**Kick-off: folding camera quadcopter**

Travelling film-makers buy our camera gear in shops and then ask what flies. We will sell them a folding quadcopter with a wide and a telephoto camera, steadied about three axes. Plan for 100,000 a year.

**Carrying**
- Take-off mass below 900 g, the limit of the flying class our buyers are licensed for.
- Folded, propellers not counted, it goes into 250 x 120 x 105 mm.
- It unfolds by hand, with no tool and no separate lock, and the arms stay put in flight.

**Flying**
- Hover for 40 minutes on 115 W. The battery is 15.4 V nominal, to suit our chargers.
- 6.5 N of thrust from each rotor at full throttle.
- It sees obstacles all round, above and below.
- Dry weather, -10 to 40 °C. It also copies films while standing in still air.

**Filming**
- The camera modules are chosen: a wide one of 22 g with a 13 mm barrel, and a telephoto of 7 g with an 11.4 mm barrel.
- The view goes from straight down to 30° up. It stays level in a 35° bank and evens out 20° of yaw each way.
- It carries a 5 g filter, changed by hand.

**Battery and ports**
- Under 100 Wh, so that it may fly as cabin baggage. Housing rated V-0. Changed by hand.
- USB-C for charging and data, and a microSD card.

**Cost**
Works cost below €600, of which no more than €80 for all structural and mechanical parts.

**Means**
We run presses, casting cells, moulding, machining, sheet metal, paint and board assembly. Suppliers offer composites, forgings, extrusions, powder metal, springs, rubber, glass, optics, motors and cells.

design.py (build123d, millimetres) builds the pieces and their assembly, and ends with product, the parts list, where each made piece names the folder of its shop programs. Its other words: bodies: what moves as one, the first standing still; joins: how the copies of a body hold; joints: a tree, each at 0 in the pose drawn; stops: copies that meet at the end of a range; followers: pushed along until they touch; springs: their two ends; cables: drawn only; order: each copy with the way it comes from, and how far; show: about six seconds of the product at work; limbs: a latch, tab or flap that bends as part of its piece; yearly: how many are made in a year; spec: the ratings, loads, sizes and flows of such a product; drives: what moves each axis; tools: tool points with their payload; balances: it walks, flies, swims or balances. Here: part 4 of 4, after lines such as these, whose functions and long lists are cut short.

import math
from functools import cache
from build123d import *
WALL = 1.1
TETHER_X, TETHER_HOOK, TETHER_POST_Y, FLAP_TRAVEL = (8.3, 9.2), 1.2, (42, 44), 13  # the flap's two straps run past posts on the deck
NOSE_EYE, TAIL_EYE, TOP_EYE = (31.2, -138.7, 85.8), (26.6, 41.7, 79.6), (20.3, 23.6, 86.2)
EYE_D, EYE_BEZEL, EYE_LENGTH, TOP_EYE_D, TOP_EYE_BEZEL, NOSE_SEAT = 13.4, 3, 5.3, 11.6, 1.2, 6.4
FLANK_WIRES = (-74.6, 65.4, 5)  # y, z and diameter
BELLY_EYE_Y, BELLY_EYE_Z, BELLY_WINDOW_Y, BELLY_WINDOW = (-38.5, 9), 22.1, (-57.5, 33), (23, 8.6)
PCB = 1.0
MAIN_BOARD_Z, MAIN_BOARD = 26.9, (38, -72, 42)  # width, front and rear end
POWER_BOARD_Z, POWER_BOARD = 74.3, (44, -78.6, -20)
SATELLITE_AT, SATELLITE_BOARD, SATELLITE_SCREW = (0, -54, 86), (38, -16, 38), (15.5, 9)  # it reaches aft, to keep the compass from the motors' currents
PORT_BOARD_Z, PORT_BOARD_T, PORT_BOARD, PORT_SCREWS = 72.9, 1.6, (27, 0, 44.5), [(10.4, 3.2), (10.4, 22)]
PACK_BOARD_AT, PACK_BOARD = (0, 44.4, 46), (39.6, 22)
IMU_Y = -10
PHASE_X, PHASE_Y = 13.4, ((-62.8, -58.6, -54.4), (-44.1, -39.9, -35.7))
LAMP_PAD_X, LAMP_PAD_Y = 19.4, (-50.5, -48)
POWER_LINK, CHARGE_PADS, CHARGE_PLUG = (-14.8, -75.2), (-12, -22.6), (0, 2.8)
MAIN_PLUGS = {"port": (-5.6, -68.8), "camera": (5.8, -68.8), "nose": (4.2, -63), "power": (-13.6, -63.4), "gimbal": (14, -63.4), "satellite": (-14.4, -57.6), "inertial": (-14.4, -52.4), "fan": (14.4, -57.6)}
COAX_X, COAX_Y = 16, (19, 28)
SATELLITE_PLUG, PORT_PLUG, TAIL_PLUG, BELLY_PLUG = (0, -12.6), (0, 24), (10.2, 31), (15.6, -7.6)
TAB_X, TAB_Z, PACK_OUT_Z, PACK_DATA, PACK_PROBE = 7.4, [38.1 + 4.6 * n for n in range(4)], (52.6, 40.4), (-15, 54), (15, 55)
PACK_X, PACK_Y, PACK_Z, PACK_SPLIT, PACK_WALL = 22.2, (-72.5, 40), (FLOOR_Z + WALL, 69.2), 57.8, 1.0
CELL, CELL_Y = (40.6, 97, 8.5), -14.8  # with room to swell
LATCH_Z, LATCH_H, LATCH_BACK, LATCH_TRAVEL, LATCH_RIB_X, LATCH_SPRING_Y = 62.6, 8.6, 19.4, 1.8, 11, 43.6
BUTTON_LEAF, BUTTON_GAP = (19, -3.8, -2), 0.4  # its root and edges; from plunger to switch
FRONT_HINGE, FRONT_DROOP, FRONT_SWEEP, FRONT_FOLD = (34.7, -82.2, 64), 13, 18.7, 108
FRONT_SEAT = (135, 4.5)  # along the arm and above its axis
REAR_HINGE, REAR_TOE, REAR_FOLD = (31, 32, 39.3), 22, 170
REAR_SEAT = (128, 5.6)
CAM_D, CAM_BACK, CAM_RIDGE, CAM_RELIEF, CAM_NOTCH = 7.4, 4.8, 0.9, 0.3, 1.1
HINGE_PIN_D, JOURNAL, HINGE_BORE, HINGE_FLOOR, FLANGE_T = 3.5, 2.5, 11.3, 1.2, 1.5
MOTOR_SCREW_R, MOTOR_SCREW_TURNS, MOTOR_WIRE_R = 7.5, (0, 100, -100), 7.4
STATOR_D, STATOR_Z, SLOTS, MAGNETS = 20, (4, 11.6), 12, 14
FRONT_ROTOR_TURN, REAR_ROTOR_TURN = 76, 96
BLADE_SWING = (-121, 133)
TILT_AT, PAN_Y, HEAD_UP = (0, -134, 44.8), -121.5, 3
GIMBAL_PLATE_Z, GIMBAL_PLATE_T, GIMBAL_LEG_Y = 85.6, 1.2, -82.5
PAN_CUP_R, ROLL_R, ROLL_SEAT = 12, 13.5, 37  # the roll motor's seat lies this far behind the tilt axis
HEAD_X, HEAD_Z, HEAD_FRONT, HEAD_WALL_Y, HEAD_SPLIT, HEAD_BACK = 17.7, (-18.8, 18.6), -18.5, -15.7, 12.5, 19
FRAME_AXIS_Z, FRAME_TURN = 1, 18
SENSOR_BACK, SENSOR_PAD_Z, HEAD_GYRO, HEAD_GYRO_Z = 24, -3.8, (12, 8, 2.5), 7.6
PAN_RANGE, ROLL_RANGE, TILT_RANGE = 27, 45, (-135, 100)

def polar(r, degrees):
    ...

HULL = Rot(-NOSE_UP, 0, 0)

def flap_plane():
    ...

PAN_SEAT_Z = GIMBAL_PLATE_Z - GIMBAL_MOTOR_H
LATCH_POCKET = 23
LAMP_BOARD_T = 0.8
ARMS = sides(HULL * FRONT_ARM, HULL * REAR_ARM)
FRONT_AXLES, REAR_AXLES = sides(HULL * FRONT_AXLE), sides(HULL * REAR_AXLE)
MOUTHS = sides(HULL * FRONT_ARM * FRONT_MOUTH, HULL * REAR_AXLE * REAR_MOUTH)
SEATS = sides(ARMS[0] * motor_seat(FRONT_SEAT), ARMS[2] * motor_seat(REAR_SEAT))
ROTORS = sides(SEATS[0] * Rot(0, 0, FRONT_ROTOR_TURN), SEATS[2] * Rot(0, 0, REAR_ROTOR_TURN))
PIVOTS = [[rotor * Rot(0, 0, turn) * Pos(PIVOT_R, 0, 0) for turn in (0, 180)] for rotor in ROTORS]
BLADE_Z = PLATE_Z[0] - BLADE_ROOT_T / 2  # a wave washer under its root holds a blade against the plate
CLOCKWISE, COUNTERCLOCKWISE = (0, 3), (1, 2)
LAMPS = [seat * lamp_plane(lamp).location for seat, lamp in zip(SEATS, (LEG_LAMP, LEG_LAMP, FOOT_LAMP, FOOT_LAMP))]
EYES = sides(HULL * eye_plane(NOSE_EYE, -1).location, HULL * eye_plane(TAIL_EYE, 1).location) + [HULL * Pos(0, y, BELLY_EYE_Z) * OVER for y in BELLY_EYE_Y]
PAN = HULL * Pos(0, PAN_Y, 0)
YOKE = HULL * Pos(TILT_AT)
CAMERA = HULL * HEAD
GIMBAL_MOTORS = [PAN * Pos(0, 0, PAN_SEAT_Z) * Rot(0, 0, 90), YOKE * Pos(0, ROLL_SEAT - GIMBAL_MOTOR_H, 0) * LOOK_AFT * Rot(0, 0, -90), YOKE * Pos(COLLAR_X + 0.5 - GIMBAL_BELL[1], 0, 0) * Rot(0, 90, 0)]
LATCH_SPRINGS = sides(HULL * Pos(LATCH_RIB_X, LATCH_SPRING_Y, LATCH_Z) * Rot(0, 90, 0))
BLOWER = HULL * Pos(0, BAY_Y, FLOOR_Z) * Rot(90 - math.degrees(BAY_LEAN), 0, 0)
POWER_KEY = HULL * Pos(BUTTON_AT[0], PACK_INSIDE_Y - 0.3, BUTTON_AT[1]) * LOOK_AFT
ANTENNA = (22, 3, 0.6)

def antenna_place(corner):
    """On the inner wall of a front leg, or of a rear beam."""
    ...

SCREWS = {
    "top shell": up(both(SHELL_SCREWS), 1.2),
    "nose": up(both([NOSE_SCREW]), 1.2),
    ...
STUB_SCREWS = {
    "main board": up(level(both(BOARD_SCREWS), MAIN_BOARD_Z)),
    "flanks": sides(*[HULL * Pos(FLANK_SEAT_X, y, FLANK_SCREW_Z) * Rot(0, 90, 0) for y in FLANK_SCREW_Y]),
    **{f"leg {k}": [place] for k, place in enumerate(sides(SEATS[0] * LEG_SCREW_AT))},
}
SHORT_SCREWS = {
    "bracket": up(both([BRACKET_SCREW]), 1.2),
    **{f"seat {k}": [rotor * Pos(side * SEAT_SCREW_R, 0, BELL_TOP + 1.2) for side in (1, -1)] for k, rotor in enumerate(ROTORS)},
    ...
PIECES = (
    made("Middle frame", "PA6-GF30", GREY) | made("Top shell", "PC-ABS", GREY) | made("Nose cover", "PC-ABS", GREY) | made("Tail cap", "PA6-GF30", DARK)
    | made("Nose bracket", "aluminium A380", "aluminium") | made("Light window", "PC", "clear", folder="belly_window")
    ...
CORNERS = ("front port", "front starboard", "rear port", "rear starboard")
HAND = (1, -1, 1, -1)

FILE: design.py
X, Y, Z = Vector(1, 0, 0), Vector(0, 1, 0), Vector(0, 0, 1)


def spot(place, x=0.0, y=0.0, z=0.0):
    return [round(v, 3) for v in (place * Pos(x, y, z)).position]


def way(place, along=Z):
    return [round(v, 5) for v in (place * Pos(along)).position - place.position]


def copies(name, each, k=0):
    """The copies of a piece that belong to the k-th of its sets."""
    return [f"{name}-{each * k + n + 1}" for n in range(each)]


def screws(*jobs):
    found = []
    for name, table in (("Tapping screw", SCREWS), ("Short tapping screw", STUB_SCREWS), ("Screw M1.6", SHORT_SCREWS)):
        found += [f"{name}-{n + 1}" for n, job in enumerate(job for job, places in table.items() for _ in places) if job in jobs]
    return found


def of(k, piece):
    """The copy of a piece at a corner."""
    end, side = CORNERS[k].split()
    names = {"arm": f"{end} arm {side}-1", "root": f"{end} root {side}-1", "post": f"{end} post {side}-1", "cam": f"{end} cam-{k % 2 + 1}",
             "leg": f"{end} {'leg' if k < 2 else 'foot'}-{k % 2 + 1}"}
    if piece in ("seat", "hub"):
        return f"Propeller {piece} {'CW' if k in CLOCKWISE else 'CCW'}-{k // 2 + 1}"
    return names[piece].capitalize() if piece in names else f"{piece}-{k + 1}"


def blade(k, n):
    hand, corners = ("CW", CLOCKWISE) if k in CLOCKWISE else ("CCW", COUNTERCLOCKWISE)
    return [copies(f"{name} {hand}", 2, corners.index(k))[n] for name in ("Blade", "Soft tip")]


def joint(name, kind, on, moves, place, along, **more):
    return {"name": name, "type": kind, "on": on, "moves": moves, "at": spot(place), "axis": way(place, along), **more}


BODIES = {
    "hull": ["Middle frame-1"],
    "flap": ["Port flap-1"],
    "pan arm": ["Pan arm-1", "Gimbal rotor-1", "Gimbal stator-2", "Gimbal cap-3", "Park magnet-2", "Park magnet-3", *screws("roll")],
    "yoke": ["Yoke-1", "Gimbal rotor-2", "Gimbal stator-3", "Gimbal cap-1", "Gimbal cap-2", "Idler bearing outer-1", "Tilt stop-1", "Park magnet-4", "Tilt magnet-1"],
    "camera": ["Camera housing-1", "Camera back-1", "Lens frame-1", "Wide window-1", "Tele window-1", "Wide camera-1", "Tele camera-1", "Head gyro-1",
               "Gimbal rotor-3", "Idler bearing inner-1", "Idler pin-1", "Thermal pad-4", "Tilt magnet-2", *screws("camera", "modules")],
    "battery": ["Battery tray-1", "Battery lid-1", "Battery cap-1", *copies("Cell", 4), "Battery socket-1", "Pack board-1", "Power button-1", "Light guide-1",
                *copies("Latch spring", 2)],
}

JOINS = [
    ["Inertial module-1", "Deck-1", "glue"], ["Blower-1", "Middle frame-1", "glue"], ["Battery plug-1", "Power board-1", "solder"], ["Patch antenna-1", "Satellite board-1", "solder"],
    ["USB socket-1", "Port board-1", "solder"], ["Card slot-1", "Port board-1", "solder"],
    *[[copy, "Main board-1", "solder"] for copy in ("Processor-1", "SSD-1", "Radio-1", "Rangefinder-1")],
    *[[copy, "Belly plate-1", "glue"] for copy in ["Light window-1", "Belly window-1"] + copies("Belly foot", 2) + copies("Fisheye camera", 2, 2) + copies("Thermal pad", 3)],
    *[[copy, "Nose bracket-1", "glue"] for copy in copies("Fisheye camera", 2)], ["Top shell-1", "Nose cover-1", "snap"],
    *[[copy, "Tail cap-1", "glue"] for copy in copies("Fisheye camera", 2, 1) + copies("Upward camera", 2)],
    *[[copy, other, "snap"] for copy in copies("Damper", 4) for other in ("Middle frame-1", "Gimbal plate-1")],
    *[[copy, "Pan arm-1", "glue"] for copy in ("Gimbal rotor-1", "Gimbal cap-3", "Park magnet-2", "Park magnet-3")], ["Park magnet-1", "Gimbal plate-1", "glue"],
    *[[copy, "Yoke-1", "glue"] for copy in ("Gimbal rotor-2", "Gimbal stator-3", "Gimbal cap-1", "Gimbal cap-2", "Idler bearing outer-1", "Tilt stop-1", "Park magnet-4", "Tilt magnet-1")],
    *[[copy, "Camera housing-1", "glue"] for copy in ("Gimbal rotor-3", "Tilt magnet-2")], ["Thermal pad-4", "Wide camera-1", "glue"],
    ["Idler pin-1", "Camera housing-1", "glue"], ["Idler bearing inner-1", "Idler pin-1", "glue"], ["Lens frame-1", "Camera housing-1", "snap"],
    ["Wide window-1", "Lens frame-1", "glue"], ["Tele window-1", "Lens frame-1", "glue"], ["Head gyro-1", "Camera back-1", "glue"],
    ["Battery lid-1", "Battery tray-1", "weld"], ["Battery cap-1", "Battery tray-1", "weld"], ["Battery cap-1", "Battery lid-1", "weld"],  # ultrasonic
    ["Cell-1", "Battery tray-1", "glue"], *[[f"Cell-{n + 1}", f"Cell-{n}", "glue"] for n in (1, 2, 3)], ["Battery socket-1", "Battery lid-1", "glue"],
    ["Power button-1", "Battery cap-1", "glue"], ["Light guide-1", "Battery cap-1", "glue"],
]
JOINTS = [
    joint("pan", "hinge", "hull", "pan arm", GIMBAL_MOTORS[0], Z, range=[-PAN_RANGE, PAN_RANGE]),
    joint("roll", "hinge", "pan arm", "yoke", YOKE, Y, range=[-ROLL_RANGE, ROLL_RANGE]),
    joint("tilt", "hinge", "yoke", "camera", YOKE, -X, range=list(TILT_RANGE)),
    joint("battery", "slide", "hull", "battery", HULL * Pos(0, 0, PACK_SPLIT), Y, range=[0, 130], comes_out=True,
          after={"port latch": LATCH_TRAVEL, "starboard latch": LATCH_TRAVEL}, holds_by=["Battery latch-1", "Middle frame-1"]),
    joint("flap", "slide", "hull", "flap", HULL * Pos(flap_plane().origin), Y, range=[0, FLAP_TRAVEL], holds_by=["Port flap-1", "Tail cap-1"]),
]
DRIVES = [{"joint": name, "by": [f"Gimbal stator-{n + 1}", f"Gimbal rotor-{n + 1}"], "rated": 0.007, "peak": 0.015, "speed": 600} for n, name in enumerate(("pan", "roll", "tilt"))]
STOPS = [{"joint": name, "at": at, "between": between} for name, ends, between in (
    ("pan", (-PAN_RANGE, PAN_RANGE), ["Pan arm-1", "Gimbal plate-1"]), ("roll", (-ROLL_RANGE, ROLL_RANGE), ["Yoke-1", "Pan arm-1"]), ("tilt", TILT_RANGE, ["Camera housing-1", "Tilt stop-1"]),
    ("flap", (0, FLAP_TRAVEL), ["Port flap-1", "Deck-1"])) for at in ends]
FOLLOWERS, SPRINGS = [], []

for k, name in enumerate(("port latch", "starboard latch")):
    latch, seat = of(k, "Battery latch"), LATCH_SPRINGS[k]
    BODIES[name] = [latch]
    JOINTS.append(joint(name, "slide", "battery", name, seat, -Z, range=[0, LATCH_TRAVEL]))
    STOPS += [{"joint": name, "at": at, "between": [latch, "Battery cap-1"]} for at in (0, LATCH_TRAVEL)]
    SPRINGS.append({"copy": of(k, "Latch spring"), "from": ["battery", spot(seat)], "to": [name, spot(seat, z=LATCH_POCKET - LATCH_RIB_X)]})


def stowed(k):
    """The hub across the arm and both blades along it, toward the hinge."""
    turn, aside = (FRONT_ROTOR_TURN, 9) if k < 2 else (REAR_ROTOR_TURN, 0)
    return {f"{CORNERS[k]} rotor": HAND[k] * (90 - turn + aside), f"{CORNERS[k]} blade 1": HAND[k] * 90, f"{CORNERS[k]} blade 2": -HAND[k] * 90}


for k, corner in enumerate(CORNERS):
    arm, cam, rotor, fold, mouth = f"{corner} arm", f"{corner} cam", f"{corner} rotor", f"{corner} fold", MOUTHS[k]
    outers, inners, rivets, washers = (copies(name, 2, k) for name in ("Motor bearing outer", "Motor bearing inner", "Blade rivet", "Blade washer"))
    BODIES[arm] = [of(k, piece) for piece in ("arm", "root", "leg", "Hinge sleeve", "Hinge spring", "Lamp lens", "Lamp board", "Antenna", "Motor base", "Wire sleeve", "Stator")]
    BODIES[arm] += outers + copies("Screw M2", 3, k) + screws(f"pod {k}", f"leg {k}")
    BODIES[cam] = [of(k, "cam")]
    BODIES[rotor] = [of(k, piece) for piece in ("Motor shaft", "Shaft shim", "Preload washer", "Shaft clip", "Magnet can", "Bell cap", "seat", "Propeller spring", "hub", "Hub plate")]
    BODIES[rotor] += inners + rivets + washers + screws(f"seat {k}")
    JOINS += [[of(k, a), of(k, b), how] for a, b, how in (
        ("root", "arm", "glue"), ("Hinge sleeve", "root", "glue"), ("Propeller spring", "Bell cap", "press"), ("Lamp lens", "leg", "glue"), ("Lamp board", "Lamp lens", "glue"), ("Antenna", "leg" if k < 2 else "arm", "glue"), ("Stator", "Motor base", "glue"),
        ("Wire sleeve", "Motor base", "glue"), ("Motor shaft", "Bell cap", "press"), ("Magnet can", "Bell cap", "glue"), ("Shaft clip", "Motor shaft", "snap"))]
    JOINS += [[ring_, of(k, "Motor base"), "press"] for ring_ in outers]  # N7
    JOINS += [[ring_, of(k, "Motor shaft"), "glue"] for ring_ in inners]  # retaining compound, which cures under the wave washer's preload
    JOINS += [[insert, "Middle frame-1", "press"] for insert in copies("Insert", 2, k - 2) if k > 1]  # set hot
    JOINS += [[rivet, of(k, "hub"), "stake"] for rivet in rivets]
    axle, along, swing = (FRONT_AXLES[k], Z, FRONT_FOLD) if k < 2 else (REAR_AXLES[k - 2], -X, REAR_FOLD)
    before = stowed(k) | (stowed(k + 2) | {f"{CORNERS[k + 2]} fold": REAR_FOLD} if k < 2 else {})  # the rear arms are folded first
    JOINTS += [joint(fold, "hinge", "hull", arm, axle, along * HAND[k], range=[0, swing], holds_by=[of(k, "cam"), of(k, "post")], lifted=True, after=before),
               joint(cam, "slide", arm, cam, mouth, -Z, range=[-0.3, 1.1]),
               joint(rotor, "hinge", arm, rotor, SEATS[k], Z)]
    STOPS += [{"joint": fold, "at": at, "between": [of(k, "root"), "Middle frame-1"]} for at in (0, swing)]
    FOLLOWERS.append({"joint": cam, "between": [of(k, "cam"), of(k, "post")], "toward": -1})
    SPRINGS.append({"copy": of(k, "Hinge spring"), "from": [arm, spot(mouth, z=-HINGE_BORE)], "to": [cam, spot(mouth, z=-CAM_BACK)]})
    DRIVES.append({"joint": rotor, "by": [of(k, "Stator"), of(k, "Magnet can")], "rated": 0.06, "peak": 0.12, "speed": 48000})
    for n, pivot in enumerate(PIVOTS[k]):
        name = f"{corner} blade {n + 1}"
        BODIES[name] = blade(k, n)
        JOINS.append([*reversed(blade(k, n)), "overmould"])
        JOINTS.append(joint(name, "hinge", rotor, name, pivot * Pos(0, 0, BLADE_Z), Z, range=sorted(side * (1 if k in COUNTERCLOCKWISE else -1) for side in BLADE_SWING),
                            holds_by=[washers[n], blade(k, n)[0]]))


# ---------------------------------------------------------------- order of assembly
def put(names, place=None, along=Z, travel=30, **more):
    step = {"put": [names] if isinstance(names, str) else names}
    return step | ({"from": way(place, along), "travel": travel} if place else {}) | more


def group(name, *steps):
    return {"group": name, "steps": list(steps)}


def route(names, place, *moves):
    return put(names, path=[[round(v * Vector(move).length, 3) for v in way(place, Vector(move).normalized())] for move in moves])


def motor_steps(k):
    seat, rotor = SEATS[k], ROTORS[k]
    lower, upper = zip(copies("Motor bearing outer", 2, k), copies("Motor bearing inner", 2, k))
    return [group(f"bell {k + 1}", put(of(k, "Bell cap")), put(of(k, "Motor shaft"), seat, Z, 25), put(of(k, "Magnet can"), seat, -Z, 20),
                  put(of(k, "seat"), seat), put(screws(f"seat {k}"), seat)),
            group(f"motor {k + 1}", put(of(k, "Motor base")), put(list(lower), seat, -Z, 10), put(list(upper), seat, Z, 10),
                  put(of(k, "Wire sleeve"), seat, -Z, 10), put(of(k, "Stator"), seat, Z, 15), put(f"@bell {k + 1}", seat, Z, 20), put(of(k, "Shaft shim"), seat, -Z, 10),
                  put(of(k, "Preload washer"), seat, -Z, 10), put(of(k, "Shaft clip"), rotor, -X, 20))]


def arm_steps(k):
    seat, mouth, lamp = SEATS[k], MOUTHS[k], LAMPS[k]
    into_leg = [put(of(k, "Antenna"), antenna_place(k), -X, 45)]
    closing = [put(of(k, "post"), mouth), put(f"Hinge cover {CORNERS[k].split()[1]}-1", mouth, -Z), put(of(k, "Hinge screw"), mouth, -Z),
               put(screws(f"leg {k}"), seat, Y * HAND[k])] if k < 2 else []
    return [*motor_steps(k),
            group(f"leg {k + 1}", put(of(k, "leg")), *into_leg * (k < 2), put(of(k, "Lamp board"), lamp, Z, 10), put(of(k, "Lamp lens"), lamp, Z, 10)),
            group(f"arm {k + 1}", put(of(k, "arm")), *into_leg * (k > 1), put(of(k, "root"), ARMS[k], -X, 40), put(f"@motor {k + 1}", seat), put(copies("Screw M2", 3, k), seat, -Z),
                  put(f"@leg {k + 1}", seat, -Z), put(screws(f"pod {k}"), seat, -Z, 50),
                  put(of(k, "Hinge sleeve"), mouth), put(of(k, "Hinge spring"), mouth), put(of(k, "cam"), mouth), *closing)]  # the sleeve is packed with grease


def propeller_steps(k):
    rotor = ROTORS[k]
    return [*[group(f"blade {k + 1}.{n + 1}", put(blade(k, n)[0]), put(blade(k, n)[1], PIVOTS[k][n], X, 20)) for n in (0, 1)],
            group(f"propeller {k + 1}", put(of(k, "hub")), put(copies("Blade washer", 2, k), rotor), *[put(f"@blade {k + 1}.{n}", rotor) for n in (1, 2)], put(of(k, "Hub plate"), rotor), put(copies("Blade rivet", 2, k), rotor)),
            # the propeller is pushed down on its spring before it is turned
            put(of(k, "Propeller spring"), rotor), put(f"@propeller {k + 1}", rotor, turn={"at": spot(rotor), "axis": way(rotor), "angle": -90 if k in CLOCKWISE else 90})]


def gimbal_motor(n):
    return [f"Gimbal stator-{n}", f"Gimbal rotor-{n}"]


ORDER = [
    *[step for k in range(4) for step in arm_steps(k)],
    group("belly", put("Belly plate-1"), put(["Light window-1", "Belly window-1"], HULL, -Z), put(copies("Belly foot", 2), HULL, -Z), put(copies("Fisheye camera", 2, 2), HULL, -Z), put(copies("Thermal pad", 3), HULL)),
    group("main board", put("Main board-1"), put(["Processor-1", "SSD-1", "Radio-1", "Rangefinder-1"], HULL, -Z)),
    group("power board", put("Power board-1"), put("Battery plug-1", HULL, -Z)),
    group("tail", put("Tail cap-1"), put(copies("Upward camera", 2), HULL), put("Fisheye camera-3", EYES[2]), put("Fisheye camera-4", EYES[3])),
    group("satellite", put("Satellite board-1"), put("Patch antenna-1", HULL)),
    group("port board", put("Port board-1"), put("USB socket-1", HULL), put("Card slot-1", HULL, -Z)),
    group("top", put("Top shell-1"), put("@satellite", HULL, -Z), put(screws("satellite"), HULL, -Z)),
    group("lens frame", put("Lens frame-1"), put(["Wide window-1", "Tele window-1"], CAMERA, Y)),
    group("camera back", put("Camera back-1"), put("Head gyro-1", CAMERA, -Y)),
    group("camera", put("Camera housing-1"), put("Wide camera-1", CAMERA, Y, 40), put("Tele camera-1", CAMERA, Y, 40), put(screws("modules"), CAMERA, Y),
          put("Thermal pad-4", CAMERA, Y), put("@camera back", CAMERA, Y), put(screws("camera"), CAMERA, Y), put("Tilt magnet-2", CAMERA, -X),
          put("@lens frame", CAMERA, -Y, turn={"at": spot(CAMERA, z=FRAME_AXIS_Z), "axis": way(CAMERA, Y), "angle": FRAME_TURN})),
    group("pan arm", put("Pan arm-1"), put("Park magnet-2", HULL), put("Park magnet-3", HULL, -Y, 10)),
    group("gimbal plate", put("Gimbal plate-1"), put("Park magnet-1", HULL)),
    # the cameras' lead hangs out of the housing; the idler pin and each hollow motor are threaded over it and over the motors' ribbon
    group("gimbal", put("Yoke-1"), put("Park magnet-4", YOKE, Y, 10), put("Tilt magnet-1", YOKE, X, 10), put(["Idler bearing outer-1", "Idler bearing inner-1"], YOKE, -X), put("@camera", YOKE, -Y, 60), put(gimbal_motor(3), YOKE, X), put(["Idler pin-1", "Tilt stop-1"], YOKE, -X),
          put("Gimbal cap-1", YOKE, X), put("Gimbal cap-2", YOKE, -X), put(gimbal_motor(2), YOKE, Y), put("@pan arm", YOKE, Y, 60), put(screws("roll"), YOKE, Y), put("Gimbal cap-3", YOKE, Y),
          put(gimbal_motor(1), HULL)),
    group("battery cap", put("Battery cap-1"), put(["Power button-1", "Light guide-1"], HULL, -Y), put(copies("Battery latch", 2), HULL, -Y), put(copies("Latch spring", 2), HULL, -Y)),
    # each cell's tabs are soldered before the next is laid on; straps and socket follow while the tray is still open
    group("battery", put("Battery tray-1"), put("Pack board-1", HULL), *[put(cell, HULL, Z, 45) for cell in copies("Cell", 4)], put("Battery socket-1", HULL), put("Battery lid-1", HULL), put("@battery cap", HULL, Y)),
    put("Middle frame-1"), put(copies("Insert", 4), HULL, -Z), put("Blower-1", BLOWER, Z, 60),
    put("@arm 1", HULL, -Z, 60), put("@arm 2", HULL, -Z, 60), put([f"Screw M2-{n}" for n in range(15, 19)], HULL),
    put([of(2, "post"), of(3, "post")], HULL, -Z), put(copies("Hinge screw", 6)[2:], HULL, -Z),
    *[step for k in (2, 3) for step in (put(f"@arm {k + 1}", MOUTHS[k], -Z), put(f"Hinge washer-{k - 1}", MOUTHS[k], -Z), put(f"Screw M2-{k + 11}", MOUTHS[k], -Z))],
    put("Deck-1", HULL), put(screws("deck"), HULL), put(screws("flanks")[::2], HULL, X), put(screws("flanks")[1::2], HULL, -X), put("Port flap-1", HULL),
    put("@power board", HULL), put(screws("power board"), HULL), put("Inertial module-1", HULL), put("@port board", HULL), put(screws("port board"), HULL), put("@tail", HULL), put(screws("tail"), HULL),
    put(copies("Damper", 4), HULL, Z, 70), put("@gimbal plate", HULL, Z, 70), put("Nose bracket-1", HULL), put("Nose cover-1", HULL, -Y), put(screws("bracket", "nose"), HULL, -Z),
    put("Fisheye camera-1", EYES[0]), put("Fisheye camera-2", EYES[1]),
    route("@gimbal", HULL, (0, 0, -10.5), (0, -80, 0)), put(screws("pan"), HULL), put("@top", HULL), put(screws("top shell"), HULL, -Z, 70),
    # all leads now hang through the floor; they are plugged into the main board's open underside, and the belly is closed last
    put("@main board", HULL, -Z), put(screws("main board"), HULL, -Z), put("@belly", HULL, -Z), put("Bottom shell-1", HULL, -Z, 40), put(screws("bottom shell"), HULL, -Z),
    put("@battery", HULL, Y, 130),  # its latches give way on their ramps
    *[step for k in range(4) for step in propeller_steps(k)],
]


# ---------------------------------------------------------------- cables
def on(body, place, *points):
    return [(body, Vector(*spot(place, *p))) for p in points]


def hull(side, *points):
    return on("hull", HULL, *[(side * x, y, z) for x, y, z in points])


def cable(d, colour, stations):
    places = [p for _, p in stations]
    runs = [(b - a).normalized() for a, b in zip(places, places[1:])]
    heads = [(a + b).normalized() for a, b in zip(runs[:1] + runs, runs + runs[-1:])]
    return {"d": d, "finish": f"{colour} rubber", "through": [[body, [round(v, 2) for v in p], [round(v, 3) for v in head]] for (body, p), head in zip(stations, heads)]}


def through_arm(k, lane, reach):
    """From inside the hull round the hinge and along the beam; lane sets the five leads side by side."""
    arm, side, (u, v) = f"{CORNERS[k]} arm", HAND[k], lane
    beam = [(x, side * (0.8 + u), v - 0.4) for x in reach]
    if k < 2:
        y, z, _ = FLANK_WIRES
        hinge = hull(side, (27.2, y + u, z + v), (33.5, y + 0.8 + u, z - 0.4 + v)) + on(arm, ARMS[k], (3.6 + 0.6 * u, side * (7 + 0.8 * u), 0.2 + v), (10 + 0.6 * u, side * (2 + 0.8 * u), v))
    else:
        hinge = hull(side, (24.4, 19.8 + 2.1 * u, 68), (24.2, 21.5 + 1.7 * u, 48))
        hinge += on("hull", REAR_AXLES[k - 2], (-3 + u, -side * (6.6 + v), -1.5), (-3.4 + u, -side * (2.6 + v / 2), -6.2 - v), (-3.2 + u, side * (4 + 0.7 * v), -5 - v))
        hinge += on(arm, REAR_AXLES[k - 2], (0.8, side * (7 + 0.8 * v), u - 0.6), (5.4, side * (8.8 + 0.8 * v), u - 0.8), (10.5, side * (12.6 + 0.8 * v), u - 2))
    return hinge + on(arm, ARMS[k], *beam)


def from_power_board(k, x, y, lane):
    side, top, (u, v) = HAND[k], POWER_BOARD_Z + PCB, lane
    front = [(22.5 + v, -66, 79.4 - u), (24.3 + v, -73 + 0.6 * u, 78 - 0.8 * u), (24.2 + v, -75.4 + u, 73.6), (23.2 + v, -75.2 + u, 68.6 + 0.3 * v)]
    rear = [(24 + u, y + 7, 78.6 + v), (23.6 + u, -14, 75.6 + v), (24 + u / 2, 12.5, 73.6 + v)]
    return hull(side, (x, y, top), (x + 1.6, y + (k > 1), top + 3.2), *(front if k < 2 else rear))


def to_main_board(side, lane, end):
    """Down ahead of the battery, through a slot in the floor and under the board's front edge."""
    x, (u, v) = 11.6 + lane, end
    return hull(side, (x, -76.4, 62), (x, -76.2, 37), (x, -75.6, 30.2), (x, -74.2, 26.9), (x, -71.5, 25.9), *[(u * side, v - 3, 25.3)] * (v > -66), (u * side, v, MAIN_BOARD_Z - 0.8))


PHASE_LANES, LAMP_LANE, COAX_LANE = ((-0.7, -0.7), (0.7, -0.7), (0, 0.55)), (-1.15, 0.75), (1.15, 0.75)
CABLES = []
for k, corner in enumerate(CORNERS):
    arm, side, seat, length = f"{corner} arm", HAND[k], SEATS[k], (FRONT_SEAT if k < 2 else REAR_SEAT)[0]
    for n, (y, colour) in enumerate(zip(PHASE_Y[k // 2], ("black", "white", "grey"))):
        lane, (u, v) = PHASE_LANES[n], polar(0.85, 120 * n)
        into_motor = on(arm, seat, (-13, v, -4.6 - u), (-MOTOR_WIRE_R + u, v, -1), (-MOTOR_WIRE_R + u, v, STATOR_Z[0] - 0.8))
        CABLES.append(cable(1.4, colour, from_power_board(k, PHASE_X, y, lane) + through_arm(k, lane, (32, length - 28)) + into_motor))
    to_lamp = [(-12, 0, -6.4), (-3, 0, -8), (1.5, 0, -14)] if k < 2 else [(-12, 0, -6.4), (2, 0, -7.5)]
    CABLES.append(cable(0.8, "red", from_power_board(k, LAMP_PAD_X, LAMP_PAD_Y[k // 2], LAMP_LANE) + through_arm(k, LAMP_LANE, (32, length - 28)) + on(arm, seat, *to_lamp) + on(arm, LAMPS[k], (0, 0, -2 - LAMP_BOARD_T))))
    if k < 2:
        feed = hull(side, (COAX_X, COAX_Y[0], MAIN_BOARD_Z - 1), (19.6, COAX_Y[0] - 1, 26.2), (20.2, COAX_Y[0] - 5, 27.5), (20.2, -30, 27.5), (20.2, -63, 27.6), (18.4, -69.6, 28.9), (14.6, -73.4, 29), (14, -75.6, 30.6))
        feed += hull(side, (14, -76.2, 37), (14, -76.4, 62), (17.5, -74.6, 65.6), (22.5, -73.5, 66.2)) + through_arm(k, COAX_LANE, (32, length - 28))
        feed += on(arm, seat, (-12, 1, -6.8), (-5.2, 1, -9.4), (-3.8, 0.6, -15))
    else:
        feed = hull(side, (COAX_X, COAX_Y[1], MAIN_BOARD_Z - 1), (20, COAX_Y[1], 26.3), (22.4, COAX_Y[1] + 0.4, 28.4), (24.6, COAX_Y[1] + 1, 30.2)) + through_arm(k, COAX_LANE, (28,))[4:]
    CABLES.append(cable(0.8, "black", feed + on(arm, antenna_place(k), (-ANTENNA[0] / 2 + 1 if k < 2 else -ANTENNA[0] / 2 + 2, 0, ANTENNA[2]))))

PAN_TOP, PORT_TOP = GIMBAL_PLATE_Z + GIMBAL_PLATE_T, PORT_BOARD_Z + PORT_BOARD_T
for d, colour, plug, lane, side, x in ((0.3, "orange", "gimbal", -0.4, 1, 0.6), (1.2, "black", "camera", -2.4, -1, -0.25)):
    to_pan = to_main_board(1, lane, MAIN_PLUGS[plug])[::-1] + hull(1, (11.3, -78.5, 70.6), (8 + lane, -84, 76), (x, -94, 86), (x, -104, PAN_TOP + 2), (x, PAN_Y + 3.4, PAN_TOP + 2.6), (x, PAN_Y, PAN_TOP - 1))
    to_roll = on("pan arm", PAN, (x, -0.5, PAN_SEAT_Z + 2.2), (x, 2, PAN_SEAT_Z - 0.6), (x, 6, PAN_SEAT_Z - 0.7), (x, 17, PAN_SEAT_Z - 0.5), (x, 20.6, PAN_SEAT_Z - 1), (x, 26.6, PAN_SEAT_Z - 6.8), (x, 27.1, 58), (x, 27.1, 49), (x, 24.4, TILT_AT[2]))
    to_tilt = on("yoke", YOKE, (-x, 31.4, 0), (side * 2, 28.4, 0), (side * 8, 28.3, 0), (side * 12.5, 30.2, 0), (side * 18, 30.2, 0), (side * 20.6, 28.4, 0), (side * 25.4, 22.4, 0), (side * 26.6, 18.6, 0), (side * 28, 9, 0), (side * 29, 3.4, 0))
    if side > 0:  # one ribbon serves the three motors
        CABLES += [cable(d, colour, to_pan + on("hull", PAN, (2, 0, PAN_TOP - 3))), cable(d, colour, on("hull", PAN, (2, 0, PAN_TOP - 3)) + to_roll + on("pan arm", YOKE, (2.2, ROLL_SEAT - 2, 0))),
                   cable(d, colour, on("pan arm", YOKE, (2.2, ROLL_SEAT - 2, 0)) + to_tilt + on("yoke", YOKE, (25.6, 3.4, 0)))]
    else:
        CABLES.append(cable(d, colour, to_pan + to_roll + to_tilt + on("camera", CAMERA, (-28.2, 0.3, 0), (-25.5, 0, 0), (-21, 0, 0), (-16.5, 0, 0), (-13, 3, 0), (-11, 5.5, 0))))
CABLES += [
    cable(0.3, "orange", on("camera", CAMERA, (0, 8.3, 3.4), (1.5, 12, 6), (3, 10.3, 11))),
    cable(0.3, "orange", on("camera", CAMERA, (-3, 8.3, 3.4), (-3.6, 12, 4.6), (-3.6, HEAD_BACK - WALL - HEAD_GYRO[2], HEAD_GYRO_Z))),
    cable(1.2, "white", hull(1, (*POWER_LINK, POWER_BOARD_Z + PCB + 4), (-16.4, -76, 81.6), (-21.6, -77, 81), (-23.4, -77.9, 77.6), (-23.4, -77.9, 73.8), (-20, -77.9, 69.6), (-14.6, -77, 66)) + to_main_board(-1, 1.1, MAIN_PLUGS["power"])),
    cable(0.6, "red", on("hull", BLOWER, (10.6, 0.3, 1)) + hull(1, (10.6, -80.4, 28.2), (12, -74, 26.4), (17.6, -64, 25.2), (*MAIN_PLUGS["fan"], MAIN_BOARD_Z - 0.8))),
    *[cable(0.3, "orange", on("hull", EYES[n], (2.6, 0, 1.5 - EYE_LENGTH)) + hull(HAND[n], (24, -132, 88.6), (17, -129, 89), (13, -122, 89.2), (7, -100, 89), (9, -84, 78), (11, -78.4, 70.6)) + to_main_board(HAND[n], -0.9, MAIN_PLUGS["nose"])) for n in (0, 1)],
    *[cable(0.3, "orange", on("hull", EYES[2 + n], (0, 0, 1.5 - EYE_LENGTH)) + hull(HAND[n], (20.5, 35.6, 78.6), (15.5, 33, 76.6), (*TAIL_PLUG, PORT_TOP + 0.5))) for n in (0, 1)],
    *[cable(0.3, "orange", hull(side, (*TOP_EYE[:2], TOP_EYE[2] - 5.5), (19, 27, 77.6), (15, 30, 76.2), (*TAIL_PLUG, PORT_TOP + 0.5))) for side in (1, -1)],
    # the belly cameras' ribbons fold at the port edge, so that the plate opens like a book
    *[cable(0.3, "orange", hull(1, (0, y, BELLY_EYE_Z + EYE_LENGTH - 1.5), (7, y + BELLY_PLUG[1] / 2, 26.1), (12, y + BELLY_PLUG[1], 24.9), (19.6, y + BELLY_PLUG[1], 24.9), (20, y + BELLY_PLUG[1], 25.7), (BELLY_PLUG[0], y + BELLY_PLUG[1], MAIN_BOARD_Z - 0.8))) for y in BELLY_EYE_Y],
    cable(0.4, "black", hull(1, (*PORT_PLUG, PORT_TOP + 0.5), (-3, 18, 78.6), (-12, 6, 78.6), (-13, -3, 74), (-13, -12, 72), (-13, -24, 71.6), (-12.5, -70, 71.6), (-11.4, -75.4, 69)) + to_main_board(-1, -2.4, MAIN_PLUGS["port"])),
    cable(1.4, "red", hull(1, (*CHARGE_PLUG, PORT_TOP + 2), (0, -1, 80), (-4, -10, 80.6), (-11, -19, 79.6), (*CHARGE_PADS, POWER_BOARD_Z + PCB))),
    cable(0.3, "orange", hull(1, (0, IMU_Y - 8, 71.8), (-4, -30, 71.4), (-10, -66, 71.4), (-11.2, -72.8, 71.3), (-11.6, -75.4, 69)) + to_main_board(-1, 3.4, MAIN_PLUGS["inertial"])),
    cable(0.8, "white", hull(1, (SATELLITE_PLUG[0], SATELLITE_AT[1] + SATELLITE_PLUG[1] - 1, SATELLITE_AT[2] - 1.5), (-1, -75, 84.2), (-9, -81, 78), (-11.4, -81, 73), (-11.6, -77.4, 69.6)) + to_main_board(-1, 0.2, MAIN_PLUGS["satellite"])),
    # cell tabs (every other cell lies the other way up), and a thermistor taped between the two top cells' seals
    *[cable(0.3, colour, on("battery", HULL, (side * TAB_X, CELL_Y + CELL[1] / 2, z), (side * TAB_X, 39, (z + tab) / 2), (side * TAB_X, PACK_BOARD_AT[1], tab)))
      for n, tab in enumerate(TAB_Z) for z in [PACK_Z[0] + PACK_WALL + (n + 0.5) * CELL[2]] for side, colour in (((-1) ** n, "red"), (-((-1) ** n), "black"))],
    cable(0.6, "black", on("battery", HULL, (PACK_PROBE[0], PACK_BOARD_AT[1], PACK_PROBE[1]), (PACK_PROBE[0], 39, 55.6), (PACK_PROBE[0], CELL_Y + CELL[1] / 2, 56.6))),
    # the pack's two copper straps lie on each other, so that their fields cancel; the data lead runs beside them
    *[cable(0.4, colour, on("battery", HULL, (x, PACK_BOARD_AT[1], z), (x, y + 2, z + 1.5), (lane, y, 57), (lane, y, 64), (lane, 33, top), (lane, 30, top), (lane, -60, top), (end, PACK_Y[0] + 7, top)))
      for x, z, y, lane, top, end, colour in ((0, PACK_OUT_Z[0], 36.4, 0, 67.1, -4, "red"), (0, PACK_OUT_Z[1], 35.8, 0, 66.6, 4, "black"), (*PACK_DATA, 36.4, -8, 66.8, -8, "white"))],
]


def flight(turns, **gimbal):
    return {f"{corner} rotor": 360 * turns * (-1 if k in CLOCKWISE else 1) for k, corner in enumerate(CORNERS)} | gimbal


def landed(turns):
    return {name: value + flight(turns).get(name, 0) for k in range(4) for name, value in stowed(k).items()}


FULL_THRUST = 6.5  # newtons a rotor
product = {
    "name": "Folding camera quadcopter", "yearly": 100000, "balances": True,
    "pieces": PIECES, "bodies": BODIES, "joins": JOINS, "joints": JOINTS, "stops": STOPS, "followers": FOLLOWERS, "springs": SPRINGS, "drives": DRIVES,
    "limbs": [{"name": "power key", "of": "Power button-1", "box": [[-7, -5.2, -3.2], [BUTTON_LEAF[0] - 0.5, 5.2, 2]], "at": spot(POWER_KEY, BUTTON_LEAF[0] - 0.5, z=-0.5), "axis": way(POWER_KEY, -Y), "range": [0, 1.7]}],
    "tools": [{"on": "Lens frame-1", "at": spot(CAMERA, y=HEAD_FRONT), "payload_kg": 0.005}],  # a filter
    # Supply: four cells, 15.4 V (17.6 V full) and 35 A at most, through a 40 A fuse and the pack board's switch in the minus lead, which the power button works, to the blade connector;
    # the pack's data bus is isolated, so nothing passes the open switch.
    # Power board: 15.4 V to four sensorless controllers, each with a bridge of six transistors and a shunt that limits it to 9.4 A (three wires to each motor);
    # 5 V 2 A for the four status lamps, and 3.3 V for the small controller that sets up the bridges, reports their speeds and faults, and colours the lamps.
    # Main board: 15.4 V 2 A through a 3 A fuse and the link cable, to three gimbal drivers of 2.5 A (one ribbon, with the Hall sensors) and the landing light;
    # 3.3 V 3 A for processor and SSD; a second 3.3 V 3 A for flight controller, radio (four coaxial leads), cameras, rangefinder, blower, inertial module,
    # satellite and port boards. Port board: 20 V from USB-C, down to 17.5 V 2 A, through the charge lead to the pack.
    # There is no stop button: the pack's switch cuts all drives.
    "cables": CABLES,
    "order": ORDER,
    "show": [{"move": flight(1, tilt=35), "seconds": 0.6, "steady": True},
             {"move": flight(3, tilt=-90), "seconds": 1.1, "steady": True},
             {"move": flight(5, tilt=0, pan=25, roll=-25), "seconds": 1.1, "steady": True},
             {"move": flight(7, pan=-25, roll=25), "seconds": 1.1, "steady": True},
             {"move": flight(8, pan=0, roll=0), "seconds": 0.6, "steady": True},
             {"move": landed(8), "seconds": 0.6},
             {"move": {f"{corner} fold": REAR_FOLD for corner in CORNERS[2:]}, "seconds": 0.9},
             {"move": {f"{corner} fold": FRONT_FOLD for corner in CORNERS[:2]}, "seconds": 0.9}],
    "spec": {"grams": 899, "volts": 15.4, "watts": 115, "run_hours": 0.67, "loads": [{"on": of(k, "Bell cap"), "newtons": FULL_THRUST, "way": way(seat)} for k, seat in enumerate(SEATS)]},
}
